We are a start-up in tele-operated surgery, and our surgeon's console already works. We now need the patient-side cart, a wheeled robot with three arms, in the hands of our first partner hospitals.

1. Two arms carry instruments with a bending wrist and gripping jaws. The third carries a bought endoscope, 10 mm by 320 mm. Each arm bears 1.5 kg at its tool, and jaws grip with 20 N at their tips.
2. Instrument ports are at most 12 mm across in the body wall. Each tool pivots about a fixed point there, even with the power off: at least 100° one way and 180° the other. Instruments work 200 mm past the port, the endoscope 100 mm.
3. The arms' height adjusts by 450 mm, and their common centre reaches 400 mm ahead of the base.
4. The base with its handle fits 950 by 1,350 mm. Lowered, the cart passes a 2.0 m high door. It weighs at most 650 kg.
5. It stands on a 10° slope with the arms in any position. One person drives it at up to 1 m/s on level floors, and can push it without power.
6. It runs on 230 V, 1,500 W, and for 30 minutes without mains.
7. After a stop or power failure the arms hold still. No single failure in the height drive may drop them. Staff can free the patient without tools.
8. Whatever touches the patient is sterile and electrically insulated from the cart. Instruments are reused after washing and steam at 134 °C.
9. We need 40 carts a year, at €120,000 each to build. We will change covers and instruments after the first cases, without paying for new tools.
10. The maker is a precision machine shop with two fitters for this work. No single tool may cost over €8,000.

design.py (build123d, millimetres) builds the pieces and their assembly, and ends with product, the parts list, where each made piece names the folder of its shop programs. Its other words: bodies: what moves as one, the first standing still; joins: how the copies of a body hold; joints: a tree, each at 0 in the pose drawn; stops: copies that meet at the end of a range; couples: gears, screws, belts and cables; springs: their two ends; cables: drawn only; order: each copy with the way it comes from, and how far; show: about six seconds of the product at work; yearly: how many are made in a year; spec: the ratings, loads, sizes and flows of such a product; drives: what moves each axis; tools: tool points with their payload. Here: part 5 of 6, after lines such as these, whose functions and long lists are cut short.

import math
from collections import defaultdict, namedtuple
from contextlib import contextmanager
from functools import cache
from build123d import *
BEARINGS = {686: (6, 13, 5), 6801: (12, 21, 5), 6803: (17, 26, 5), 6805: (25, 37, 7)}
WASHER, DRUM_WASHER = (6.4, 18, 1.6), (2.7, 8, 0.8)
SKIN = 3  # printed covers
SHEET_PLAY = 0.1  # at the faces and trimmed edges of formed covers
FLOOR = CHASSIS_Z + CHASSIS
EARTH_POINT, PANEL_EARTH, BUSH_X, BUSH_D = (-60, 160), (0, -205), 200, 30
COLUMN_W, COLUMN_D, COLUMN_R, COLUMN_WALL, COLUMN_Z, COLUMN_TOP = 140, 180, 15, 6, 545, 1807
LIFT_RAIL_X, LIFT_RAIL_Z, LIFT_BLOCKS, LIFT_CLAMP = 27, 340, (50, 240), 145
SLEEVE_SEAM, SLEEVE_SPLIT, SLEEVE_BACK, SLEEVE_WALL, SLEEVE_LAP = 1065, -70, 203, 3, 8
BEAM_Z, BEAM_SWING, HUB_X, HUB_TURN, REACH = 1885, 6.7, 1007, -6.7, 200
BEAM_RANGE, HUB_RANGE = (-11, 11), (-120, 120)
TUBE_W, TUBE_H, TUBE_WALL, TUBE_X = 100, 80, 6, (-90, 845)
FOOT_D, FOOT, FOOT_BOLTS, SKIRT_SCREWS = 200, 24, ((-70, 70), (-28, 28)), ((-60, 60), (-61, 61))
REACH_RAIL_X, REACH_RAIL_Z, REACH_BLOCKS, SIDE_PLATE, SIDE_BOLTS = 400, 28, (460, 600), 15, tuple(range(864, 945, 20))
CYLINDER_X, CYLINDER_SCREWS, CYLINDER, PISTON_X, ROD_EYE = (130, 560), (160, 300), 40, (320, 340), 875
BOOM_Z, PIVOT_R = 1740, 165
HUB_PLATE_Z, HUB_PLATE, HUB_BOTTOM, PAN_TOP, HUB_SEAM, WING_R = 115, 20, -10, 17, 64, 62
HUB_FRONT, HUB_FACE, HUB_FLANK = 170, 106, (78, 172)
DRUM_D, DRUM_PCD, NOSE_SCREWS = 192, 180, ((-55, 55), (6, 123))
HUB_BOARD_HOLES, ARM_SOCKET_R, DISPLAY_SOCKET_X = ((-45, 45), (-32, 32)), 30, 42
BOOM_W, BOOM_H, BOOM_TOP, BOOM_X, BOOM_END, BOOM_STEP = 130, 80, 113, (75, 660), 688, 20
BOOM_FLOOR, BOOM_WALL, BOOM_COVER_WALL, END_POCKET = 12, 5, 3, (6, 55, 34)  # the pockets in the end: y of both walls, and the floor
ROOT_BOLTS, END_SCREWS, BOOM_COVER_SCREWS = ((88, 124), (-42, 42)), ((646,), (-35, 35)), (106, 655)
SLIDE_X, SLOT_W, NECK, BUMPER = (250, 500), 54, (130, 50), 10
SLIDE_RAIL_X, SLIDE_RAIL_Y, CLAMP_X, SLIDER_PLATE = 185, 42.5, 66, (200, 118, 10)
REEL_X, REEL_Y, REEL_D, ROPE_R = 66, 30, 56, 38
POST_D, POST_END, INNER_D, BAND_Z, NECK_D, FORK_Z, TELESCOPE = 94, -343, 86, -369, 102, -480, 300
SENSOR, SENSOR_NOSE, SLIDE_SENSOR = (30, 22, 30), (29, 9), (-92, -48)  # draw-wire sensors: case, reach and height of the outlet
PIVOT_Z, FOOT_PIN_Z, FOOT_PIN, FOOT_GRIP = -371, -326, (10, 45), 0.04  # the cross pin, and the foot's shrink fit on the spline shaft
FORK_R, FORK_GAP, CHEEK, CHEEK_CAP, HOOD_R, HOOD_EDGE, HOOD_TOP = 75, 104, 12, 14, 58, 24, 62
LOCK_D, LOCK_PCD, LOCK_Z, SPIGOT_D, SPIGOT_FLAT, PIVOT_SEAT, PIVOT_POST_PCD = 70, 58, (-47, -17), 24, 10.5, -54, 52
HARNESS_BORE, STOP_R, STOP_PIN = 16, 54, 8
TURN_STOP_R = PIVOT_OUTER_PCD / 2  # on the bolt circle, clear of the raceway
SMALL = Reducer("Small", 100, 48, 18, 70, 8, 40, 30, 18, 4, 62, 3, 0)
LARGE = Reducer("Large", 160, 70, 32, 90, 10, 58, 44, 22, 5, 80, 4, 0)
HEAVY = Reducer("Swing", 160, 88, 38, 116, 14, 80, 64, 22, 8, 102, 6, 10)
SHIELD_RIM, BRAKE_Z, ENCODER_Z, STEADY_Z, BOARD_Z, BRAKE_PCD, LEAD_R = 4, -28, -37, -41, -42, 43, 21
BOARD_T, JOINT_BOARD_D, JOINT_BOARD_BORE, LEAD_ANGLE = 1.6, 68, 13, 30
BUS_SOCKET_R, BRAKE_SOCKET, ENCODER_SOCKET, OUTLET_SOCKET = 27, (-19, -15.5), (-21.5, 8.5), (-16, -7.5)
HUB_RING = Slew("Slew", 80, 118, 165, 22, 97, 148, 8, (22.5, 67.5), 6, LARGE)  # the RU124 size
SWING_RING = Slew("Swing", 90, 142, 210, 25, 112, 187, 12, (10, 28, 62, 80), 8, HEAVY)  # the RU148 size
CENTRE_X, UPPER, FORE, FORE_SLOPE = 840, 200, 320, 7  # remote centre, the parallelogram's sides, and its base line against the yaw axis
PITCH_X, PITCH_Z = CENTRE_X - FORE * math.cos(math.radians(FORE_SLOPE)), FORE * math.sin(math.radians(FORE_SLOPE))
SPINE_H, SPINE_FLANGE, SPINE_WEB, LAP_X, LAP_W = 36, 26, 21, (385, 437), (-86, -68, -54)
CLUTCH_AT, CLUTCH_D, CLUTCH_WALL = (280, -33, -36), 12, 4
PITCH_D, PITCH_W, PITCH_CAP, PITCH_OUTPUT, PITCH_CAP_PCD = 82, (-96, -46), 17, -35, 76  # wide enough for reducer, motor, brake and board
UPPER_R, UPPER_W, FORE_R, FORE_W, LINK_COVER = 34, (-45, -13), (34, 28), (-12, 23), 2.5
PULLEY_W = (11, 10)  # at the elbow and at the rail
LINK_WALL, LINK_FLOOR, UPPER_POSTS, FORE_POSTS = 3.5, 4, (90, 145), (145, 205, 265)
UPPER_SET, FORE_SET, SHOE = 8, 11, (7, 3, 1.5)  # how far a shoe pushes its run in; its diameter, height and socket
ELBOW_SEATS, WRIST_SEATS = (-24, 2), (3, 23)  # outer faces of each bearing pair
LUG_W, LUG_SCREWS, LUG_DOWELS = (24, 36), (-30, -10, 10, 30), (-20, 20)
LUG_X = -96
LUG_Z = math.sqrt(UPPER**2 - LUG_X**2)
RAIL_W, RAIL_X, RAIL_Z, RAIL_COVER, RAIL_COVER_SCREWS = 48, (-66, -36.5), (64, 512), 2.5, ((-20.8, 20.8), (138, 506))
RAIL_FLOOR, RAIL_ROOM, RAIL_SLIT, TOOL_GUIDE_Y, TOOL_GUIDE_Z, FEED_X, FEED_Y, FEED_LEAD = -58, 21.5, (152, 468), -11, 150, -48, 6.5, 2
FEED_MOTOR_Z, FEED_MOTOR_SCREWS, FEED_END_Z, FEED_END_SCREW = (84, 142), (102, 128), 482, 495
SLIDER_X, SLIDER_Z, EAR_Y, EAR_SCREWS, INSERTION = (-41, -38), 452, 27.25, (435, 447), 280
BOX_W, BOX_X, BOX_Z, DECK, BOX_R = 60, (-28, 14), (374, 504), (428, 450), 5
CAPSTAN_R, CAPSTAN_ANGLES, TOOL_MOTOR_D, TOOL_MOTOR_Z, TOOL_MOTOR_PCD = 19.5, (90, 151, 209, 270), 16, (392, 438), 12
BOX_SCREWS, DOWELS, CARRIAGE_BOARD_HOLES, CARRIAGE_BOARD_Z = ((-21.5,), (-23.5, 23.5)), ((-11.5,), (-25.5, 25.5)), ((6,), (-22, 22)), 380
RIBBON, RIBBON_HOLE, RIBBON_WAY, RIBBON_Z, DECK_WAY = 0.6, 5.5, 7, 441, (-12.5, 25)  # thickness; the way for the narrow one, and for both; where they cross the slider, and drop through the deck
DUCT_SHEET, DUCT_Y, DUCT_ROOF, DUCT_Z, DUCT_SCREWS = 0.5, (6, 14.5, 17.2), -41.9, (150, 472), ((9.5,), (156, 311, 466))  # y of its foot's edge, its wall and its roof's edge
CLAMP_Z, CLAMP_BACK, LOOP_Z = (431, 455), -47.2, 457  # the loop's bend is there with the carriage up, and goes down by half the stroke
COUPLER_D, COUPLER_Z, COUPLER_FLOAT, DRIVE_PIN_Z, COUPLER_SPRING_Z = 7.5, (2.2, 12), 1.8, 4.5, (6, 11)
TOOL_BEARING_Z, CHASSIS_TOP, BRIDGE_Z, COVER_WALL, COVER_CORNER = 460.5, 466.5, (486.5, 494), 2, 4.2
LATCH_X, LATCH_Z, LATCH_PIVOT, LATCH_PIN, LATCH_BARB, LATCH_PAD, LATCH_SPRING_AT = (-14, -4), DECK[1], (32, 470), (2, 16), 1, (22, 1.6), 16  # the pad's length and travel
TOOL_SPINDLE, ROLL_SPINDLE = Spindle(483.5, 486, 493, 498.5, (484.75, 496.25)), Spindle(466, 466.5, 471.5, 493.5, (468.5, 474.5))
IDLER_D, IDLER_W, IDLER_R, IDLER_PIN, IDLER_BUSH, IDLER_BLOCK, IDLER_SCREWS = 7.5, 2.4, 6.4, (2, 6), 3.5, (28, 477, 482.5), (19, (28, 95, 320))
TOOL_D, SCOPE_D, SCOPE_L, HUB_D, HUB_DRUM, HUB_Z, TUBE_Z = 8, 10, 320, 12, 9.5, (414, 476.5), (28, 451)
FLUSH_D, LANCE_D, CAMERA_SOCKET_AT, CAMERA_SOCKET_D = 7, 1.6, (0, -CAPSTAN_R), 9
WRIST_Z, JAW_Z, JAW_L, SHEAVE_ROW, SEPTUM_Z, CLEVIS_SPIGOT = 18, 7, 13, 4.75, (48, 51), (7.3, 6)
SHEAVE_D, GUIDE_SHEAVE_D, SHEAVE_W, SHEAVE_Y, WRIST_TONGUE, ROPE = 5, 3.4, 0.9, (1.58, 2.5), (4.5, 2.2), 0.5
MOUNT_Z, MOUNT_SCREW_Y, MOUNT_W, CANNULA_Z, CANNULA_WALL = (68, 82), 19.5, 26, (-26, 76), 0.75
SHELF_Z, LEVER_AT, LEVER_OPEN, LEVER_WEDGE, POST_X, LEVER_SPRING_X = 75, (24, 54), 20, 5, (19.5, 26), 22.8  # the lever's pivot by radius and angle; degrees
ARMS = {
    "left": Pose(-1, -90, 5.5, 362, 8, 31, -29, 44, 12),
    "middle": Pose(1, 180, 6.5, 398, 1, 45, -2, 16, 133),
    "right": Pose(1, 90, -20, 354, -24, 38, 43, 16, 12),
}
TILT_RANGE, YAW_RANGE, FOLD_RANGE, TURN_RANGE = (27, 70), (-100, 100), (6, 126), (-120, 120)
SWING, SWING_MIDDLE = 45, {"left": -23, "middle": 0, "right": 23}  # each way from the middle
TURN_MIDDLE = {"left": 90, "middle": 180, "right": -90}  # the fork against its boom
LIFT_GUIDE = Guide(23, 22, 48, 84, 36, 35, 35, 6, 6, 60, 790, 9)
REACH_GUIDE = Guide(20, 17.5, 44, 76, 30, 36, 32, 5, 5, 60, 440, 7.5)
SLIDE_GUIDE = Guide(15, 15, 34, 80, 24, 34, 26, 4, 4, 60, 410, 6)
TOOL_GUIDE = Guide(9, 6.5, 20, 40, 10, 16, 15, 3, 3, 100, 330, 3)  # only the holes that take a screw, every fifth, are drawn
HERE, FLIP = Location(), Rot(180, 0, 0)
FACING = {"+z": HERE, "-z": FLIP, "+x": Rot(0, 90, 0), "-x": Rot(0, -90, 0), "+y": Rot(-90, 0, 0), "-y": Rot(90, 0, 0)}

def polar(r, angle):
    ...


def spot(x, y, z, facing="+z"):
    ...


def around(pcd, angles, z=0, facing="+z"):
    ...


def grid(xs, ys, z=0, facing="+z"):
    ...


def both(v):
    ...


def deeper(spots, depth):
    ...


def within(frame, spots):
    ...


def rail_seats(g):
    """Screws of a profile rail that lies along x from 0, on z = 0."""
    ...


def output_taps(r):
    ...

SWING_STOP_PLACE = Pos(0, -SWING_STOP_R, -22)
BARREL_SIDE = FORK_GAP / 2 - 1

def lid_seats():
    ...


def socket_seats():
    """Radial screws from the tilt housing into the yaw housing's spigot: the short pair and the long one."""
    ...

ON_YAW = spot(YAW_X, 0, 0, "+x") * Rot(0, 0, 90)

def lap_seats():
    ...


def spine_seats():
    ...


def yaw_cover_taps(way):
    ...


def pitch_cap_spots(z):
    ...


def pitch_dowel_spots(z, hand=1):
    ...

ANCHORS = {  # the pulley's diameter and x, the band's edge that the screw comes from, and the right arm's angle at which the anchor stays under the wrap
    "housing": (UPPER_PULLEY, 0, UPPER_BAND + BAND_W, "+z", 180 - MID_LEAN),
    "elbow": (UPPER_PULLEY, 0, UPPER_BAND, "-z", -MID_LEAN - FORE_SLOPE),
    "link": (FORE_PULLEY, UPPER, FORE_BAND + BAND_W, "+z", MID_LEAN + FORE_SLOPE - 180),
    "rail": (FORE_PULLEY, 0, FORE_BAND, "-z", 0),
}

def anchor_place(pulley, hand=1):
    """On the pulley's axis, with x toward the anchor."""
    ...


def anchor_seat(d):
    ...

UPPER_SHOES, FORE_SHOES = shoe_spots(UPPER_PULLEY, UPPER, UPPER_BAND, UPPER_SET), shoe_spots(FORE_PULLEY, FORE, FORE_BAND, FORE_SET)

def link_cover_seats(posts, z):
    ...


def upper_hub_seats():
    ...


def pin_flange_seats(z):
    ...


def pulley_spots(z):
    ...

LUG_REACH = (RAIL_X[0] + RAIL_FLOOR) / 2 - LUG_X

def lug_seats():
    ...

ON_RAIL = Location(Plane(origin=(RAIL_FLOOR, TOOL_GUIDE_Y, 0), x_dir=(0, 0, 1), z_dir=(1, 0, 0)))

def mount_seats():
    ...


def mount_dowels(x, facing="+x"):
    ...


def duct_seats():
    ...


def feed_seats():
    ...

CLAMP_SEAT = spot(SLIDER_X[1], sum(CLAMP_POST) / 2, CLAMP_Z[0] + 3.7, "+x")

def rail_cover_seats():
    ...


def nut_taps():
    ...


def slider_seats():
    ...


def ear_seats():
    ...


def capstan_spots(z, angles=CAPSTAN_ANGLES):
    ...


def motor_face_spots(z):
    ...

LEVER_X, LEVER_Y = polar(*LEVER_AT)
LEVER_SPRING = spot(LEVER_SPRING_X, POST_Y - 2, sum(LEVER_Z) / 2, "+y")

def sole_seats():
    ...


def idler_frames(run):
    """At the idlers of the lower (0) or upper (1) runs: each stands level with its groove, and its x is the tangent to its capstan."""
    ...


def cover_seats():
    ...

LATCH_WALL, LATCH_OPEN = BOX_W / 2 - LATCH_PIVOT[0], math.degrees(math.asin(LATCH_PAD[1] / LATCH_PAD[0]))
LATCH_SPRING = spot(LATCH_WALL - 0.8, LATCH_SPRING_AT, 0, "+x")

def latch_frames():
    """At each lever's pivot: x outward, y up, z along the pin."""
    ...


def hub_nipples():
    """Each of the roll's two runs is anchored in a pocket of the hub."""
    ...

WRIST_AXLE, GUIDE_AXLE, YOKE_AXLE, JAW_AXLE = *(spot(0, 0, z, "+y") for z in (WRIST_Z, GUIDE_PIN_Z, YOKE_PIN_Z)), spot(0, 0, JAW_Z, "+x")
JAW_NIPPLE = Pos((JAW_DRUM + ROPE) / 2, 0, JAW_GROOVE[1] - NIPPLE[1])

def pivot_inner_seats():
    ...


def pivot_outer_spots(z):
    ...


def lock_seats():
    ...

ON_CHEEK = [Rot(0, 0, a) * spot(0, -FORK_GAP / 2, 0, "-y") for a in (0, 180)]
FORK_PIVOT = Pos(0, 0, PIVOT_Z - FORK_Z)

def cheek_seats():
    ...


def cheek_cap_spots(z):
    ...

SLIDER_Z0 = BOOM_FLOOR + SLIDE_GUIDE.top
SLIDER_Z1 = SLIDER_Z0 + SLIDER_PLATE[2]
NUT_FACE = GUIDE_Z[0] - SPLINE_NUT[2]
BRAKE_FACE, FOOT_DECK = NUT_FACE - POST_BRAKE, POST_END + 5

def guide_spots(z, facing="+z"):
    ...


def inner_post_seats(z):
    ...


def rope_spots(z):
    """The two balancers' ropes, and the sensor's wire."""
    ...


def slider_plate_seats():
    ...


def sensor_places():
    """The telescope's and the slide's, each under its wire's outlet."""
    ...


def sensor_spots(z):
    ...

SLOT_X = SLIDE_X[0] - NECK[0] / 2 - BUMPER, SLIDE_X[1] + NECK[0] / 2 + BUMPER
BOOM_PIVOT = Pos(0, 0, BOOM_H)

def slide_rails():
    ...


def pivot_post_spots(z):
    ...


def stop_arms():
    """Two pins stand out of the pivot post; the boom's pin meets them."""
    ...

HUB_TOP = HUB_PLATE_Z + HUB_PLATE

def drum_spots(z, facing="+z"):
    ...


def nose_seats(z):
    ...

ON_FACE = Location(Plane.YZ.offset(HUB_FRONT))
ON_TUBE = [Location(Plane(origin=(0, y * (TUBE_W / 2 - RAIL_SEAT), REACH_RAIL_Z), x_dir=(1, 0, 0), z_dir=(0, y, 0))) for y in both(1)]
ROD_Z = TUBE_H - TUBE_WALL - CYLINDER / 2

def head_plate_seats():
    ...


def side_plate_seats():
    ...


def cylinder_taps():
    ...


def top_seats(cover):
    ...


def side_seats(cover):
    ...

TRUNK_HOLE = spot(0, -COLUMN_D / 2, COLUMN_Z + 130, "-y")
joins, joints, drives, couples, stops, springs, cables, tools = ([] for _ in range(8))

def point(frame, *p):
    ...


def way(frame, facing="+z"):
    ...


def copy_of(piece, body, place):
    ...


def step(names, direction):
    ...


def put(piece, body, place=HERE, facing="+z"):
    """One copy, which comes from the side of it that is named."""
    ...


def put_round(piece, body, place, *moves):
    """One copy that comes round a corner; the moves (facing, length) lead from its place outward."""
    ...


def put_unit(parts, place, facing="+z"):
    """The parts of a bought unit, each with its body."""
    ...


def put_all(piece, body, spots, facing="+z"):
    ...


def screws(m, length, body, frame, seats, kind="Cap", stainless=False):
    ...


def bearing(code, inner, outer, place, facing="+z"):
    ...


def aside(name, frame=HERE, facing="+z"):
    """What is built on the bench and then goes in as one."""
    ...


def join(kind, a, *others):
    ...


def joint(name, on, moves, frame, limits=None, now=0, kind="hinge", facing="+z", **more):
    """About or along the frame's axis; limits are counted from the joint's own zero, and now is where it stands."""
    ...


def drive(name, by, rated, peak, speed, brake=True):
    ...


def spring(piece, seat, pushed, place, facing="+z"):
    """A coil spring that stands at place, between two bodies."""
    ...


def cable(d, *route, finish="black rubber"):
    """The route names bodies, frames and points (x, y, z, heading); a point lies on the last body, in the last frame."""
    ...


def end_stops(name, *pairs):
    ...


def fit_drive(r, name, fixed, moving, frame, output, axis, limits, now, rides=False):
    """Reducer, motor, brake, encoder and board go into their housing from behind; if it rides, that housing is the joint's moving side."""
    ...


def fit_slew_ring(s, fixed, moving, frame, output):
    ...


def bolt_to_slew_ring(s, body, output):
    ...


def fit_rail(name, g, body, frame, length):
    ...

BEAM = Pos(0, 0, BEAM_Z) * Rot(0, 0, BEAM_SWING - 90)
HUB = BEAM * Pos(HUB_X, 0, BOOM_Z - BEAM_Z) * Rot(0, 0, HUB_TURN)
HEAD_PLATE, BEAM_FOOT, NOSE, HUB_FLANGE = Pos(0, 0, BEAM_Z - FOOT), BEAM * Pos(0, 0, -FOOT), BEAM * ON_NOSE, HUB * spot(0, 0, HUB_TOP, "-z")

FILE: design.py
def build_beam():
    with aside("swing drive"):
        put("Head plate", "column", HEAD_PLATE)
        fit_drive(HEAVY, "swing", "column", "beam", HEAD_PLATE, BEAM_FOOT, HEAD_PLATE, BEAM_RANGE, BEAM_SWING)
    screws(10, 40, "column", HEAD_PLATE, head_plate_seats())
    outer = fit_slew_ring(SWING_RING, "column", "beam", HEAD_PLATE, BEAM_FOOT)
    join("press", outer, put("Swing stop", "column", HEAD_PLATE * SWING_STOP_PLACE))
    put("Beam foot", "beam", BEAM_FOOT)
    bolt_to_slew_ring(SWING_RING, "beam", BEAM_FOOT)
    put("Head skirt", "beam", BEAM)
    screws(4, 10, "beam", BEAM, grid(*SKIRT_SCREWS, SKIN))
    put("Beam tube", "beam", BEAM)
    screws(10, 25, "beam", BEAM, grid(*FOOT_BOLTS, TUBE_WALL))
    cylinder, rod = put_unit({"Reach cylinder": "beam", "Reach rod": "nose"}, BEAM, "+x")
    screws(6, 16, "beam", BEAM, deeper(cylinder_taps(), -TUBE_WALL))
    for side in within(BEAM, ON_TUBE):
        fit_rail("Reach", REACH_GUIDE, "beam", side * Pos(REACH_RAIL_X, 0, 0), 20)
        for x in REACH_BLOCKS:
            put("Reach block", "nose", side * Pos(x, 0, 0), "+x")
        put("Side plate", "nose", side * Pos(0, 0, REACH_GUIDE.top))
        screws(5, 14, "nose", side * Pos(0, 0, REACH_GUIDE.top), side_plate_seats()[0])
    for piece, cover, facing in (("Head dome", "dome", "+z"), ("Beam shroud", "shroud", "+x"), ("Root cover", "root", "+z")):
        put(piece, "beam", BEAM, facing)
        screws(4, 8, "beam", BEAM, top_seats(cover))
    put("Middle cover", "nose", BEAM, "+x")
    screws(4, 12, "nose", BEAM, side_seats("middle"))
    with aside("hub drive", NOSE):
        put("Nose block", "nose", NOSE)
        fit_drive(LARGE, "hub", "nose", "hub", NOSE, HUB_FLANGE, HUB, HUB_RANGE, HUB_TURN)
        fit_slew_ring(HUB_RING, "nose", "hub", NOSE, HUB_FLANGE)
    for side in within(BEAM, ON_TUBE):
        put("Side shim", "nose", side * Pos(0, 0, REACH_GUIDE.top), "+y")
        screws(8, 20, "nose", side * Pos(0, 0, REACH_GUIDE.top), side_plate_seats()[1])
    screws(8, 35, "nose", BEAM, [Pos(ROD_EYE, 0, ROD_Z + 10)])
    put("Nose cover", "nose", BEAM, "+x")
    screws(4, 12, "nose", BEAM, side_seats("nose"))
    joint("reach", "beam", "nose", BEAM * Pos(REACH_BLOCKS[0], 0, REACH_RAIL_Z), (0, REACH), kind="slide", facing="+x")
    drive("reach", (cylinder, rod), 1000, 2000, 50)
    end_stops("reach", (rod, cylinder), (rod, cylinder))


def build_hub():
    with aside("hub", HUB, "-z"):
        put("Hub plate", "hub", HUB_FLANGE)
        put("Hub drum", "hub", HUB, "-z")
        screws(4.2, 32, "hub", HUB_FLANGE, drum_spots(4, "-z"), "Tapping")
        for name, pose in ARMS.items():
            build_boom(name, pose)
    bolt_to_slew_ring(HUB_RING, "hub", HUB_FLANGE)
    board = HUB * Pos(0, 0, HUB_BOTTOM + 12)
    with aside("hub pan", HUB, "-z"):
        put("Hub pan", "hub", HUB)
        put("Hub board", "hub", board)
        screws(2.9, 9.5, "hub", board, grid(*HUB_BOARD_HOLES, BOARD_T), "Tapping")
    screws(4.2, 32, "hub", HUB, drum_spots(PAN_TOP - 16, "-z"), "Tapping")
    halves = [put(f"Hub nose {half}", "hub", HUB, "+x") for half in ("upper", "lower")]
    screws(4, 12, "hub", HUB, nose_seats(NOSE_SCREWS[1][0]) + nose_seats(NOSE_SCREWS[1][1]))
    with aside("bezel", HUB, "+x"):
        bezel = put("Bezel", "hub", HUB * ON_FACE)
        join("glue", bezel, put("Display", "hub", HUB * ON_FACE))
    join("snap", bezel, *halves)


# ---------------------------------------------------------------- putting an arm together

Frames = namedtuple("Frames", "pivot boom post foot fork arm barrel link spine pitch upper fore rail lug carriage")


def frames_of(pose):
    side, lean = Rot(-90 * pose.hand, 0, 0), 180 - pose.fold - FORE_SLOPE
    pivot = HUB * Rot(0, 0, pose.pivot) * Pos(PIVOT_R, 0, 0)
    boom = pivot * Rot(0, 0, pose.swing)
    post = boom * Pos(pose.slide, 0, 0)
    fork = Pos(post.position) * Pos(0, 0, FORK_Z) * Rot(0, 0, pose.turn - 90)
    arm = fork * Rot(0, pose.tilt, 0)
    link = arm * Rot(-pose.yaw, 0, 0)
    pitch = link * Pos(PITCH_X, 0, PITCH_Z) * side
    upper = pitch * Rot(0, 0, -pose.hand * lean)
    fore = upper * Pos(UPPER, 0, 0) * Rot(0, 0, pose.hand * (lean + FORE_SLOPE))
    rail = link * Pos(CENTRE_X, 0, 0) * Rot(0, 90 - lean - math.degrees(math.asin(LUG_X / UPPER)), 0)
    return Frames(pivot, boom, post, post * Pos(0, 0, PIVOT_Z), fork, arm, arm * Rot(-90, 0, 0), link, link * Rot(90 - 90 * pose.hand, 0, 0), pitch, upper, fore,
                  rail, rail * Pos(LUG_X, 0, LUG_Z) * side, rail * Pos(0, 0, -pose.depth))


def fit_pivot(name, piece, inner, outer, shaft, housing, seat, stop_angles=()):
    """A hand-set pivot: its lock goes into the housing, then the shaft with its bearing; returns the shaft, what holds it, and the stop pins."""
    lock = [copy_of("Pivot lock", outer, housing), copy_of("Pivot lock hub", inner, shaft)]
    step(lock, way(housing))
    screws(4, 30, outer, housing, lock_seats())
    with aside(f"{name} shaft", shaft):
        spindle = put(piece, inner, shaft)
        with aside(f"{name} bearing", shaft, "-z"):
            rings = [copy_of("Pivot inner ring", inner, shaft), copy_of("Pivot outer ring", outer, housing)]
            step(rings, way(shaft))
            pins = put_all("Turn stop", outer, within(housing, around(2 * TURN_STOP_R, stop_angles, -10)))
        screws(4, 20, inner, shaft, pivot_inner_seats())
    screws(5, 50, outer, housing, pivot_outer_spots(seat))
    join("glue", spindle, lock[1])
    join("press", rings[1], *pins)
    return spindle, lock, pins

def build_boom(name, pose):
    f, boom, post = frames_of(pose), f"{name} boom", f"{name} post"
    middle = f.pivot * Rot(0, 0, SWING_MIDDLE[name])
    with aside(f"{name} arm", f.boom, "-z"):
        section = put("Boom", boom, f.boom)
        for rail in within(f.boom, slide_rails()):
            guide = fit_rail("Slide", SLIDE_GUIDE, boom, rail, 16)
        brake = put("Rail brake", post, f.post * Pos(CLAMP_X, SLIDE_RAIL_Y, BOOM_FLOOR), "+x")
        put_all("Slide block", post, within(f.post, grid((0,), both(SLIDE_RAIL_Y), BOOM_FLOOR)), "-x")
        bumpers = put_all("Slide bumper", boom, [f.boom * Pos(SLOT_X[0], 0, 0), f.boom * Pos(SLOT_X[1], 0, 0) * Rot(0, 0, 180)])
        join("glue", section, *bumpers)
        ends = [put(piece, boom, f.boom) for piece in ("Boom root", "Boom end")]
        screws(6, 20, boom, f.boom, grid(*ROOT_BOLTS, 6, "-z") + grid(*END_SCREWS, 6, "-z"))
        spindle, lock, _ = fit_pivot(f"{name} swing", "Pivot post", "hub", boom, middle * BOOM_PIVOT, f.boom * BOOM_PIVOT, PIVOT_SEAT)
        pin, arms = put("Stop pin", boom, f.boom * Pos(0, STOP_R, BOOM_H - 14)), put_all("Stop arm", "hub", within(middle * BOOM_PIVOT, stop_arms()))
        join("press", spindle, *arms)
        join("press", ends[0], pin)
        put("Slider plate", post, f.post)
        screws(4, 12, post, f.post, slider_plate_seats())
        for sensor in within(f.post, sensor_places()):
            put("Draw-wire sensor", post, sensor)
            screws(3, 35, post, sensor, sensor_spots(SENSOR[2]))
        for reel in within(f.post, grid(both(REEL_X), (0,), SLIDER_Z1)):
            put("Balancer", post, reel)
            screws(4, 12, post, reel, grid((0,), both(REEL_Y), 3))
        with aside(f"{name} post", f.post, "-z"):
            saddle = build_post(name, pose, f)
        screws(5, 70, post, f.post, guide_spots(SLIDER_Z1))
        put_all("Cover standoff", boom, within(f.boom, grid(BOOM_COVER_SCREWS, (0,), BOOM_H)))
        put("Boom cover", boom, f.boom)
        screws(4, 10, boom, f.boom, grid(BOOM_COVER_SCREWS, (0,), BOOM_TOP + SHEET_PLAY), "Button")
        build_arm(name, pose, f)
    wire_arm(name, pose, f)
    screws(6, 25, "hub", middle, pivot_post_spots(HUB_TOP - 7))
    joint(f"{name} swing", "hub", boom, f.pivot, both(SWING), pose.swing - SWING_MIDDLE[name], holds_by=lock)
    end_stops(f"{name} swing", *((pin, arm) for arm in arms))
    joint(f"{name} slide", boom, post, f.post * Pos(0, 0, SLIDER_Z0), SLIDE_X, pose.slide, "slide", "+x", holds_by=[brake, guide])
    end_stops(f"{name} slide", *((saddle, bumper) for bumper in bumpers))


def build_post(name, pose, f):
    post, inner, fork = f"{name} post", f"{name} inner post", f"{name} fork"
    put("Fork hood", fork, f.fork)
    put("Fork neck", fork, f.fork * FORK_PIVOT)
    foot, lock, (pin,) = fit_pivot(f"{name} turn", "Post foot", inner, fork, f.foot, f.fork * FORK_PIVOT, PIVOT_SEAT, [-TURN_MIDDLE[name]])
    with aside(f"{name} spline", f.post):
        put("Guide tube", post, f.post)
        nut, shaft = put_unit({"Spline nut": post, "Spline shaft": inner}, f.post, "-z")
        brake = put("Post brake", post, f.post, "-z")
        screws(5, 40, post, f.post, guide_spots(BRAKE_FACE + 8, "-z"))
    join("press", foot, shaft, put("Foot pin", inner, f.post * spot(0, -FOOT_PIN[1] / 2, FOOT_PIN_Z, "+y")))
    screws(3, 6, inner, f.post, rope_spots(FOOT_DECK))
    put("Inner post", inner, f.post)
    screws(2.5, 8, inner, f.post, inner_post_seats(POST_END), "Countersunk")
    with aside(f"{name} saddle", f.post):
        saddle = put("Saddle", post, f.post)
        join("glue", saddle, put("Outer post", post, f.post, "-z"))
    joint(f"{name} telescope", post, inner, f.post * Pos(0, 0, NUT_FACE), (-TELESCOPE, 0), kind="slide", holds_by=[brake, shaft])
    end_stops(f"{name} telescope", (shaft, nut), (foot, brake))
    now = math.remainder(pose.turn - BEAM_SWING - HUB_TURN - pose.pivot - pose.swing - TURN_MIDDLE[name], 360)
    joint(f"{name} turn", inner, fork, f.fork * FORK_PIVOT, TURN_RANGE, now, holds_by=lock, **({} if name == CAMERA_ARM else {"after": {f"{CAMERA_ARM} telescope": -TELESCOPE}}))
    end_stops(f"{name} turn", (pin, foot), (pin, foot))
    return saddle


def handed(piece, hand):
    return f"Left {piece.lower()}" if hand < 0 else piece


def build_arm(name, pose, f):
    fork, barrel, link, upper = (f"{name} {body}" for body in ("fork", "barrel", "yaw link", "upper link"))
    hand, cheeks = pose.hand, within(f.fork, ON_CHEEK)
    with aside(f"{name} barrel", f.fork, "-z"):
        put("Tilt housing", barrel, f.barrel)
        fit_drive(LARGE, f"{name} tilt", barrel, fork, f.barrel * spot(0, 0, -FORK_GAP / 2, "-z"), cheeks[0], f.fork * FACING["+y"], TILT_RANGE, pose.tilt, rides=True)
        lid = put("Tilt lid", barrel, f.barrel)
        screws(3, 10, barrel, f.barrel, lid_seats())
        rings = bearing(6805, fork, barrel, f.barrel * Pos(0, 0, BARREL_SIDE - BEARINGS[6805][2]))
        with aside(f"{name} yaw drive", f.arm, "+x"):
            put("Yaw housing", barrel, f.arm * ON_YAW)
            fit_drive(SMALL, f"{name} yaw", barrel, link, f.arm * ON_YAW, f.link * ON_YAW, f.arm * FACING["-x"], YAW_RANGE, pose.yaw)
        for seats, length in zip(socket_seats(), (10, 16)):
            screws(4, length, barrel, f.barrel, seats, "Countersunk")
    for piece, cheek in zip(("Drive cheek", "Idler cheek"), cheeks):
        plate = put(piece, fork, cheek)
        screws(6, 25, fork, cheek, cheek_seats())
        if piece == "Drive cheek":
            screws(5, 20, fork, cheek, deeper(output_taps(LARGE), -CHEEK))
        put("Cheek cap", fork, cheek)
        screws(3, 16, fork, cheek, cheek_cap_spots(CHEEK + 9))
    join("press", lid, rings[1])
    join("glue", plate, rings[0])  # medium-strength anaerobic retaining compound, with activator on the bare journal
    put("Yaw spine", link, f.spine, "+x")
    screws(4, 35, link, f.spine, spine_seats())
    with aside(f"{name} pitch drive", f.pitch):
        housing = put(handed("Pitch housing", hand), link, f.pitch)
        join("press", housing, *put_all("Lap dowel", link, within(f.pitch, pitch_dowel_spots(LAP_W[2] - 24, hand)), "-z"))
        fit_drive(SMALL, f"{name} pitch", link, upper, f.pitch * Pos(0, 0, PITCH_OUTPUT), f.upper * Pos(0, 0, PITCH_OUTPUT), f.link * spot(PITCH_X, 0, PITCH_Z, "+y"), FOLD_RANGE, pose.fold)
        put("Pitch cap", link, f.pitch, "-z")
        screws(2.5, 10, link, f.pitch, pitch_cap_spots(PITCH_W[0] - 4))
    screws(5, 20, link, f.spine, lap_seats())
    build_parallelogram(name, f, housing, hand)
    put_round(handed("Yaw cover upper", hand), link, f.link, ("+z", 20), ("-y", 150 * hand))
    with aside(f"{name} lower yaw cover", f.link, "-z"):
        button = f.link * spot(CLUTCH_AT[0], hand * CLUTCH_AT[1], CLUTCH_AT[2], "-z")
        put(handed("Yaw cover lower", hand), link, f.link)
        put("Clutch button", link, button)
        put("Clutch nut", link, button * spot(0, 0, -CLUTCH_WALL, "-z"))
    screws(3, 10, link, f.spine, deeper(yaw_cover_taps(1) + yaw_cover_taps(-1), -4))
    with aside(f"{name} rail", f.lug, "-z"):
        deck = build_rail(name, pose, f)
    screws(4, 16, f"{name} rail", f.lug, lug_seats())
    adapter = fit_adapter(name, f, deck)
    with aside(f"{name} instrument", f.rail):
        cover = build_instrument(name, f)
    fit_latches(name, f, cover, adapter)


def hang_band(which, body, frame, hand, *ends):
    """The slack band goes onto its fixed pulley; ends: each pulley with its body and frame. Returns the band, and the far anchor's screw seat."""
    spots = [pulley_frame * anchor_place(pulley, hand) for pulley, _, pulley_frame in ends]
    unit = [copy_of(f"{which} band", body, frame), *(copy_of(f"{which} anchor", end[1], place) for end, place in zip(ends, spots))]
    step(unit, way(frame))
    near, far = (place * anchor_seat(ANCHORS[ends[0][0]][0]) for place in spots)
    screws(2, 8, ends[0][1], HERE, [near])
    return unit[0], far


def fit_shoes(body, frame, shoes, screw):
    """The two screws stay backed off until the band is on, and then tension it; turned against each other, they set the remote centre."""
    screws(3, screw, body, frame, deeper(shoes, SHOE[2] - SHOE[1] - screw), "Set")
    for place, opening in zip(within(frame, shoes), ("+y", "-y")):
        put_round("Band shoe", body, place, ("-z", 4), (opening, 25))


def fit_pulley(name, piece, body, frame, top, width):
    with aside(name, frame, "-z"):
        pulley = put(piece, body, frame)
        join("glue", pulley, put("Pulley bush", body, frame * Pos(0, 0, top - width), "-z"))
    screws(3, 10, body, frame, pulley_spots(top - 6.8))
    return pulley


def fit_bearing_pair(spacer, inner, outer, place, seats):
    first = bearing(6805, inner, outer, place * Pos(0, 0, seats[0]), "-z")
    put(spacer, inner, place)
    return first, bearing(6805, inner, outer, place * Pos(0, 0, seats[1] - BEARINGS[6805][2]))


def build_parallelogram(name, f, housing, hand):
    yaw_link, upper, fore, rail = (f"{name} {body}" for body in ("yaw link", "upper link", "fore link", "rail"))
    upper_band, elbow_anchor = hang_band("Upper", upper, f.upper, hand, ("housing", yaw_link, f.pitch), ("elbow", fore, f.fore))
    with aside(f"{name} parallelogram", f.pitch):
        link = put(handed("Upper link", hand), upper, f.upper)
        fit_shoes(upper, f.upper, UPPER_SHOES, 12)
        elbow_rings = fit_bearing_pair("Elbow spacer", fore, upper, f.fore, ELBOW_SEATS)
        fore_band, rail_anchor = hang_band("Fore", fore, f.fore, hand, ("link", upper, f.upper), ("rail", rail, f.lug))
        with aside(fore, f.fore):
            fore_link = put("Fore link", fore, f.fore)
            fit_shoes(fore, f.fore, FORE_SHOES, 16)
            rail_rings = fit_bearing_pair("Rail spacer", rail, fore, f.lug, WRIST_SEATS)
            put("Rail lug", rail, f.lug)
            rail_pin = put("Rail pin", rail, f.lug)
            screws(4, 12, rail, f.lug, pin_flange_seats(LUG_W[1]), "Countersunk")
            rail_pulley = fit_pulley(f"{name} rail pulley", "Rail pulley", rail, f.lug, WRIST_SEATS[0], PULLEY_W[1])
            elbow_pin = put("Elbow pin", fore, f.fore)
            screws(4, 12, fore, f.fore, pin_flange_seats(FORE_W[1]), "Countersunk")
        screws(2, 8, rail, HERE, [rail_anchor])
        elbow_pulley = fit_pulley(f"{name} elbow pulley", handed("Elbow pulley", hand), fore, f.fore, ELBOW_SEATS[0], PULLEY_W[0])
        put("Fore cover", fore, f.fore, "+x")
        screws(3, 10, fore, f.fore, link_cover_seats(FORE_POSTS, FORE_W[0]), "Countersunk")
    screws(4, 25, upper, f.upper, upper_hub_seats())
    screws(2, 8, fore, HERE, [elbow_anchor])
    put("Upper cover", upper, f.upper, "+x")
    screws(3, 10, upper, f.upper, link_cover_seats(UPPER_POSTS, UPPER_W[0]), "Countersunk")
    for seat, pin, rings in ((link, elbow_pin, elbow_rings), (fore_link, rail_pin, rail_rings)):
        join("press", seat, *(outer for _, outer in rings))
        join("press", pin, *(inner for inner, _ in rings))
    for hinge, on, moves, place in ((f"{name} elbow", upper, fore, f.fore), (f"{name} rail pivot", fore, rail, f.lug)):
        joint(hinge, on, moves, Location(place.position, f.link.orientation), facing="+y")
    # Each band's driving pulley stands still while its link swings round it, so the far joint turns back by as much
    couples.append({"follows": f"{name} elbow", "drive": f"{name} pitch", "ratio": -1, "between": [elbow_pulley, housing], "belt": upper_band})
    couples.append({"follows": f"{name} rail pivot", "drive": f"{name} elbow", "ratio": -1, "between": [rail_pulley, link], "belt": fore_band})


CAMERA_ARM = "middle"
TOOL_AXES = {  # capstan's angle, range, and the capstan's turns to one of the axis
    "roll": (CAPSTAN_ANGLES[0], (-270, 270), 2),
    "wrist": (CAPSTAN_ANGLES[3], (-80, 80), 1),
    "jaw A": (CAPSTAN_ANGLES[1], (-90, 90), 1.1),
    "jaw B": (CAPSTAN_ANGLES[2], (-90, 90), 1.1),
}


def tool_axes(name):
    return {axis: row for axis, row in TOOL_AXES.items() if axis == "roll" or name != CAMERA_ARM}


def fit_tool_motor(name, carriage, capstan, place):
    with aside(name, place, "-z"):
        gearmotor = put_unit({"Tool motor": carriage, "Tool motor shaft": capstan}, place)
        spring("Coupler spring", capstan, name, place * Pos(0, 0, COUPLER_SPRING_Z[0]))
        coupler, pin = put("Coupler", name, place), put("Drive pin", capstan, place * spot(-3, 0, DRIVE_PIN_Z, "+x"))
    screws(2, 6, carriage, place, motor_face_spots(2.5))
    join("press", gearmotor[1], pin)
    joint(capstan, carriage, capstan, place)
    joint(name, capstan, name, place * Pos(0, 0, DRIVE_PIN_Z), (-COUPLER_FLOAT, 0), kind="slide")
    end_stops(name, (coupler, pin), (coupler, pin))
    return gearmotor


def build_rail(name, pose, f):
    rail, carriage, feed, lever = (f"{name} {body}" for body in ("rail", "carriage", "feed screw", "cannula lever"))
    guide = f.rail * ON_RAIL * Pos(TOOL_GUIDE_Z, 0, 0)
    housing = put("Instrument rail", rail, f.rail)
    join("press", housing, *put_all("Lug dowel", rail, within(f.lug, grid((LUG_REACH,), LUG_DOWELS, LUG_W[0] - 6))))
    step([copy_of("Tool guide", rail, guide), copy_of("Tool block", carriage, f.carriage * ON_RAIL * Pos(SLIDER_Z, 0, 0))], way(guide))
    screws(3, 8, rail, guide, rail_seats(TOOL_GUIDE))
    put("Ribbon duct", rail, f.rail, "+x")
    screws(2.5, 6, rail, f.rail, duct_seats(), "Button")
    put_round("Ribbon clamp", carriage, f.carriage, ("+z", DUCT_Z[1] + 1 - CLAMP_Z[0] + pose.depth), ("+x", 30))
    motor, _, screw, nut = unit = [copy_of(piece, body, place) for piece, body, place in
                                   (("Feed motor", rail, f.rail), ("Feed bearing", rail, f.rail), ("Feed screw", feed, f.rail), ("Feed nut", carriage, f.carriage))]
    step(unit, way(f.rail, "+x"))
    screws(3, 10, rail, f.rail, sum(feed_seats(), []))
    slider = put("Slider", carriage, f.carriage, "+x")
    screws(3, 12, carriage, f.carriage, slider_seats(), "Countersunk")
    screws(3, 6, carriage, f.carriage, deeper(nut_taps(), -3), "Countersunk")
    screws(2, 8, carriage, f.carriage, [CLAMP_SEAT], "Countersunk", stainless=True)
    put("Rail cover", rail, f.rail, "+x")
    screws(2.5, 8, rail, f.rail, rail_cover_seats(), "Button")
    with aside(carriage, f.rail, "+x"):
        deck = put("Motor deck", carriage, f.carriage)
        for axis, (angle, _, ratio) in tool_axes(name).items():
            place, capstan = f.carriage * capstan_spots(TOOL_MOTOR_Z[1], [angle])[0], f"{name} {axis} capstan"
            gearmotor = fit_tool_motor(f"{name} {axis} coupler", carriage, capstan, place)
            torque = round(0.38 * ratio, 2)  # the carriage board caps the motor's peak of 0.55 at this, to spare the wrist pins
            drive(f"{name} {axis}", gearmotor, torque, torque, round(720 / ratio), False)
            if axis.startswith("jaw"):
                drives[-1]["with"] = f"{name} wrist"  # its cables pass over the wrist's sheaves
        join("press", deck, *put_all("Dowel", carriage, within(f.carriage, grid(*DOWELS, DECK[1] - 5))))
        board = f.carriage * Pos(0, 0, CARRIAGE_BOARD_Z)
        with aside(f"{name} carriage cover", f.rail, "-z"):
            put("Carriage cover", carriage, f.carriage)
            put("Carriage board", carriage, board)
            screws(2.2, 6.5, carriage, board, grid(*CARRIAGE_BOARD_HOLES, BOARD_T), "Tapping")
        screws(2.5, 8, carriage, f.carriage, grid(*BOX_SCREWS, DECK[0] - 4, "-z"))
    screws(2.5, 8, carriage, f.carriage, ear_seats())
    join("press", housing, *put_all("Mount dowel", rail, within(f.rail, mount_dowels(RAIL_X[1] - 7.5))))
    put("Drape cuff", rail, f.rail, "+x")
    put("Cannula mount", rail, f.rail, "+x")
    for seat in within(f.rail, mount_seats()):
        put_round("Thumb screw", rail, seat, ("+z", 17), ("+x", 20))
    dock_cannula(name, f)
    with aside(lever, f.rail, "+y"):
        put("Cannula lever", lever, f.rail)
        spring("Lever spring", rail, lever, f.rail * LEVER_SPRING, "-z")
    put("Lever screw", rail, f.rail * spot(LEVER_X, LEVER_Y, SHELF_Z, "-z"))
    joint(lever, rail, lever, f.rail * Pos(LEVER_X, LEVER_Y, SHELF_Z), (-LEVER_OPEN, 0))
    joint(f"{name} insertion", rail, carriage, f.carriage * Pos(FEED_X, 0, SLIDER_Z), (0, INSERTION), pose.depth, "slide", "-z")
    joint(feed, rail, feed, f.rail * Pos(FEED_X, FEED_Y, FEED_MOTOR_Z[1]))
    couples.append({"follows": feed, "drive": f"{name} insertion", "ratio": 360 / FEED_LEAD, "between": [screw, nut], "unit": True})
    drive(f"{name} insertion", (motor, screw), 60, 100, 200)
    end_stops(f"{name} insertion", (slider, housing), (slider, housing))
    return deck


def dock_cannula(name, f):
    rail = f"{name} rail"
    port, seal = ("Endoscope cannula", "Endoscope seal") if name == CAMERA_ARM else ("Cannula", "Cannula seal")
    with aside(f"{name} cannula", f.rail, "+x"):
        head = put(f"{port} head", rail, f.rail)
        join("glue", head, put(port, rail, f.rail, "-z"))
        join("snap", put(seal, rail, f.rail), head)


def fit_adapter(name, f, deck):
    """Once it is clipped on, the motors turn until each coupler has found its disc."""
    carriage = f"{name} carriage"
    with aside(f"{name} adapter", f.rail):
        plate = put("Endoscope adapter plate" if name == CAMERA_ARM else "Adapter plate", carriage, f.carriage)
        for axis, (angle, _, _) in tool_axes(name).items():
            put("Adapter disc", f"{name} {axis} coupler", f.carriage * capstan_spots(DECK[1], [angle])[0])
        join("glue", plate, put("Adapter lid", carriage, f.carriage))
    join("snap", plate, deck)
    return plate


def fit_idlers(name, c, run, cradle):
    carriage = f"{name} carriage"
    for k, frame in enumerate(within(c, idler_frames(run)), 3 * run + 1):
        axle = frame * FACING["+y"]
        with aside(f"{name} idler {k}", c):
            join("press", put("Idler", carriage, axle), put("Idler bush", carriage, axle))
            pin = put("Idler pin", carriage, axle * Pos(0, 0, -IDLER_PIN[1] / 2))
        join("glue", cradle, pin)


def fit_bridge(name, c):
    carriage = f"{name} carriage"
    if name == CAMERA_ARM:
        return put("Cable bridge", carriage, c)
    with aside(f"{name} bridge", c):
        fit_idlers(name, c, 0, put("Idler block", carriage, c))
        bridge = put("Cable bridge", carriage, c)
        screws(2.5, 14, carriage, c, around(*IDLER_SCREWS, BRIDGE_Z[1]), stainless=True)
        fit_idlers(name, c, 1, bridge)
    return bridge


def build_instrument(name, f):
    carriage, roll, c, camera = f"{name} carriage", f"{name} shaft", f.carriage, name == CAMERA_ARM
    spindles = [(axis == "roll", f"{name} {axis} capstan", c * capstan_spots(0, [angle])[0]) for axis, (angle, _, _) in tool_axes(name).items()]
    chassis, journals = put("Instrument chassis", carriage, c), {}
    for rolls, body, place in spindles:
        inner, outer = bearing(686, body, carriage, place * Pos(0, 0, TOOL_BEARING_Z), "-z")
        join("press", chassis, outer)
        journals[body] = put("Roll capstan" if rolls else "Capstan", body, place, "-z")
        join("press", journals[body], inner)
    inner, outer = bearing(6801, roll, carriage, c * Pos(0, 0, TOOL_BEARING_Z), "-z")
    hub = put("Endoscope hub" if camera else "Instrument hub", roll, c, "-z")
    put_all("Cable nipple", roll, within(c, hub_nipples()))
    journals[f"{name} roll capstan"] = put("Roll drum", *spindles[0][1:])
    bridge = fit_bridge(name, c)
    put("Instrument sole", carriage, c, "-z")
    screws(2.5, 14, carriage, c, sole_seats(), stainless=True)
    for rolls, body, place in spindles:
        upper = bearing(686, body, carriage, place * Pos(0, 0, BRIDGE_Z[0] + 1))
        join("glue", journals[body], upper[0])
        join("press", bridge, upper[1])
        if rolls:
            put("Drum washer", body, place * Pos(0, 0, ROLL_SPINDLE.top))
            screws(2.5, 25, body, place, [Pos(0, 0, ROLL_SPINDLE.top + DRUM_WASHER[2])], stainless=True)
        else:
            put("Capstan drum", body, place)
            screws(2.5, 8, body, place, [Pos(0, 0, TOOL_SPINDLE.top)], stainless=True)
    shaft = put("Endoscope" if camera else "Instrument shaft", roll, c, "-z")
    join("press", chassis, outer)
    join("press", hub, inner)
    join("glue", hub, shaft)
    joint(f"{name} roll", carriage, roll, c * Pos(0, 0, TOOL_BEARING_Z), TOOL_AXES["roll"][1])
    tip = (shaft, TUBE_Z[1] - SCOPE_L) if camera else (build_wrist(name, c, shaft), JAW_Z - JAW_L)
    cover = put("Endoscope cover" if camera else "Instrument cover", carriage, c)
    screws(2, 8, carriage, c, cover_seats(), "Countersunk", stainless=True)
    join("glue", cover, put("Camera socket", carriage, c * Pos(*CAMERA_SOCKET_AT, BOX_Z[1])) if camera else put("Flush port", carriage, c))
    for axis in tool_axes(name):
        couples.append({"follows": f"{name} {axis} capstan", "drive": f"{name} {axis}", "ratio": TOOL_AXES[axis][2], "cable": True})
    tools.append({"on": tip[0], "at": point(c, 0, 0, tip[1]), "payload_kg": 1.5})
    return cover


def fit_latches(name, f, cover, adapter):
    carriage = f"{name} carriage"
    for k, frame in enumerate(within(f.carriage, latch_frames()), 1):
        latch = f"{name} latch {k}"
        spring("Latch spring", carriage, latch, frame * LATCH_SPRING)
        lever = put("Latch lever", latch, frame, "+x")
        join("press", cover, put("Latch pin", carriage, frame * Pos(0, 0, -LATCH_PIN[1] / 2), "-z" if k == 1 else "+z"))
        joint(latch, carriage, latch, frame, (0, LATCH_OPEN))
        end_stops(latch, (lever, adapter), (lever, cover))


def jaw_frame(axis):
    return Location(Plane(origin=(0, 0, JAW_Z), x_dir=(0, 0, -1), z_dir=(1 if axis == "jaw A" else -1, 0, 0)))


def build_wrist(name, c, shaft):
    roll, wrist, unsheathed = f"{name} shaft", f"{name} yoke", {f"{name} insertion": TUBE_Z[0] - CANNULA_Z[0]}
    join("press", shaft, put("Shaft septum", roll, c, "-z"))
    with aside(f"{name} wrist", c, "-z"):
        yoke = put("Wrist yoke", wrist, c)
        for axis in ("jaw A", "jaw B"):
            body, place = f"{name} {axis}", c * jaw_frame(axis)
            with aside(body, place, "+y"):
                jaw = put("Jaw", body, place)
                put("Cable nipple", body, place * JAW_NIPPLE)
            # Turning together, the jaws yaw; turning apart, they open
            joint(body, wrist, body, place, TOOL_AXES[axis][1], after=unsheathed)
        join("stake", put("Jaw pin", wrist, c * JAW_AXLE), yoke)
        crossing = put_all("Guide sheave", wrist, [c * YOKE_AXLE * end * Pos(0, 0, SHEAVE_Y[1]) for end in (HERE, FLIP)])
        join("stake", put("Yoke pin", wrist, c * YOKE_AXLE), crossing[1])
        clevis = put("Wrist clevis", roll, c)
        put("Guide spacer", roll, c * GUIDE_AXLE, "+x")
        for piece, pin, axle in (("Guide sheave", "Jaw pin", GUIDE_AXLE), ("Wrist sheave", "Wrist pin", WRIST_AXLE)):
            for y in sorted(side * y for y in SHEAVE_Y for side in both(1)):
                put(piece, roll, c * axle * Pos(0, 0, y), "+x")
            join("stake", put(pin, roll, c * axle), clevis)
    join("glue", shaft, clevis)
    joint(f"{name} wrist", roll, wrist, c * WRIST_AXLE, TOOL_AXES["wrist"][1], after=unsheathed)
    return jaw



BOARD_FACE, SOCKET_TOP = BOARD_Z - BOARD_T, HUB_BOTTOM + 21
CORES = 1.4  # out of their sheath, side by side


def drive_back(r, frame):
    """The outer face of a drive's board."""
    return frame * Pos(0, 0, BOARD_FACE - r.extra - r.nose - r.flange)


def wire_cart():
    mains, stop, earth = "white rubber", "red rubber", "green rubber"
    cable(3, "base", (-42, 163, 519, "-y"), (-52, 152, 490, "-z"), (*EARTH_POINT, 330, "-z"), (*EARTH_POINT, FLOOR + 5, "-z"), finish=earth)
    cable(3, "base", (-30, 163, 519, "-y"), (-10, 156, 521, "+x"), (0, 175, 525, "+y"), (0, SLEEVE_BACK - 4, 525, "+y"), finish=earth)
    cable(7, "base", (-36, 163, 525, "-y"), (-25, 150, 560, "+z"), (-5, 166, 600, "+y"), finish=mains)
    cable(7, "base", (5, 166, 600, "-y"), (22, 150, 570, "-z"), (60, 160, 360, "-z"), (116, 150, 305, "-y"), (116, -105, 280, "-y"), (150, -135, 235, (1, -1, -1)), (170, -152.5, 220, "-y"), finish=mains)
    cable(10, "base", (141.5, -300, 215, "-x"), (-120, -300, 215, "-x"))
    cable(10, "base", (-235, -170, 240, "+y"), (-235, -50, 240, "+y"))
    cable(10, "base", (-180, -30, 250, "+x"), (-116, -80, 300, "-y"), (0, -170, 325, "+x"), (116, -80, 255, "+y"), (180, -30, 220, "+x"))
    cable(6, "base", (-215, -50, 255, "-y"), (-170, -140, 258, "+x"), (-100, -170, 260, "-y"), (-70, -480, 215, "-y"))
    cable(5, "base", (70, -480, 215, "+y"), (110, -190, 255, "+y"), (180, -130, 255, (1, 1, 0)), (215, -60, 225, "+y"))
    cable(8, "base", (180, -45, 200, "-x"), (116, -80, 205, "-y"), (90, -140, 210, (-1, -1, 0)), (30, -160, 215, "-x"))
    cable(7, "base", (200, 100, 225, "+y"), (200, 135, 190, "-z"), (200, 135, 150, "-z"), (200, 188, 115, "+y"))
    cable(7, "base", (180, 60, 215, "-x"), (116, 110, 205, "+y"), (60, 158, 200, "-x"), (-100, 162, 200, "-x"), (-170, 162, 215, "-x"), (-200, 135, 180, "-z"), (-200, 135, 150, "-z"), (-200, 188, 115, "+y"))
    cable(4, "base", (35, 166, 890, "-y"), (45, 150, 860, "-z"), (45, 148, 640, "-z"), (-60, 150, 440, "-z"), (-70, 160, 340, "-z"), (-116, 150, 300, "-y"), (-180, 60, 250, "-x"), finish=stop)
    cable(4, "base", (0, 166, 594, "-y"), (-30, 150, 585, (-1, 0, -1)), (-72, 150, 500, "-z"), (-76, 160, 345, "-z"), (-124, 150, 294, "-y"), (-180, 70, 240, "-x"), finish=stop)  # the main switch's third pole
    for x, y, z in ((-35, 168, 890), (36, 180, 525)):  # joystick and network
        cable(5, "base", (x, y, z, "-y"), (1.4 * x, 156, z - 30, "-z"), (2.4 * x, 165, 350, "-z"), (3.3 * x, 150, 318, "-y"), (3.3 * x, -60, 316, "-y"), (2 * x, -230, 300, "-y"), (x, -480, 215, "-y"))
    swing, hub, y = drive_back(LARGE, HEAD_PLATE), drive_back(LARGE, NOSE), -COLUMN_D / 2 - 27
    hole = TRUNK_HOLE.position.Z
    cable(9, "base", (-180, 0, 255, "+x"), (-116, -70, 275, "-y"), (-70, y, 340, "+z"), (-70, y, 845, "+z"), "column", (0, y, 845, "-z"), (0, y, hole + 27, "-z"), (0, y + 27, hole, "+y"),
          (0, -55, hole + 35, "+z"), (0, -55, 1600, "+z"), swing, (0, 0, -40, "+z"),
          "beam", BEAM, (0, 0, -8, "+z"), (30, 0, 20, "+x"), (100, 0, 24, "+x"), (CYLINDER_X[0], 0, ROD_Z - 10, "+x"))
    coil = [(590 + 15 * k, *(a + b for a, b in zip(polar(27, 90 * k - 90), (0, 42))), (0.35, *polar(1, 90 * k))) for k in range(17)]
    cable(9, "beam", BEAM, (450, 0, ROD_Z - CYLINDER / 2, (1, 0, -1)), (520, 0, 16, "+x"), *coil[:9], "nose", *coil[9:-3], (845, 29, 58, "+x"), (900, 29, 66, "+x"), (950, 12, 102, "+x"),
          hub, (-28, 0, -28, "+x"), (0, 0, 0, "+z"), "hub", HUB, (0, 0, HUB_PLATE_Z, "-z"), (0, 0, SOCKET_TOP, "-z"))
    for body, board in (("column", swing), ("nose", hub)):
        cable(CORES, body, board, (0, -4, -16, "+z"), (0, 9 - BUS_SOCKET_R, -1.2, "-y"), (0, 4 - BUS_SOCKET_R, -1.2, "-y"))
    for side in both(1):
        x, z = side * (COLUMN_W / 2 + 4), COLUMN_Z + LIFT_CLAMP
        cable(3, "column", (0, y + 17, hole + 3, (side, 0, 0)), (x - side * 18, y + 23, z, (side, 0, 0)), (x, y + 42, z, "+y"), (x, COLUMN_D / 2, z, "+y"),
              (side * (LIFT_RAIL_X + LIFT_GUIDE.block_w / 2), COLUMN_D / 2 + 12, z, (-side, 0, 0)))
    cable(4, "hub", HUB, (DISPLAY_SOCKET_X, 0, SOCKET_TOP - 4, "+z"), (75, 0, 60, "+x"), (HUB_FRONT - 12, 0, 66, "+x"))

def ribbon_loop(name, pose, f, layer):
    """A ribbon's way from the duct's floor, where it is taped down as far as the bend ever comes, round the loop, through slider and deck into the carriage; layer 0 is the outer one."""
    y, off, bend, (x, deck_y) = (DUCT_Y[1] + RAIL_ROOM) / 2, (layer + 0.6) * RIBBON, LOOP_Z - pose.depth / 2, DECK_WAY
    floor, roof = RAIL_FLOOR + off, DUCT_ROOF - DUCT_SHEET - off
    return [(floor, y, LUG_Z + 10, "+z"), (floor, y, bend, "+z"), ((floor + roof) / 2, y, bend + (roof - floor) / 2, "+x"), (roof, y, bend, "-z"),
            f"{name} carriage", f.carriage, (roof, y, RIBBON_Z + 4, "-z"), (SLIDER_X[0], RAIL_ROOM - 1.5 + off, RIBBON_Z, (1, 1, 0)), (SLIDER_X[1] + 1, deck_y + off, RIBBON_Z, "+x"),
            (x - 4, deck_y + off, RIBBON_Z, "+x"), (x, deck_y + off, RIBBON_Z - 5, "-z"), (x, deck_y + off, TOOL_MOTOR_Z[0] + 4, "-z")]
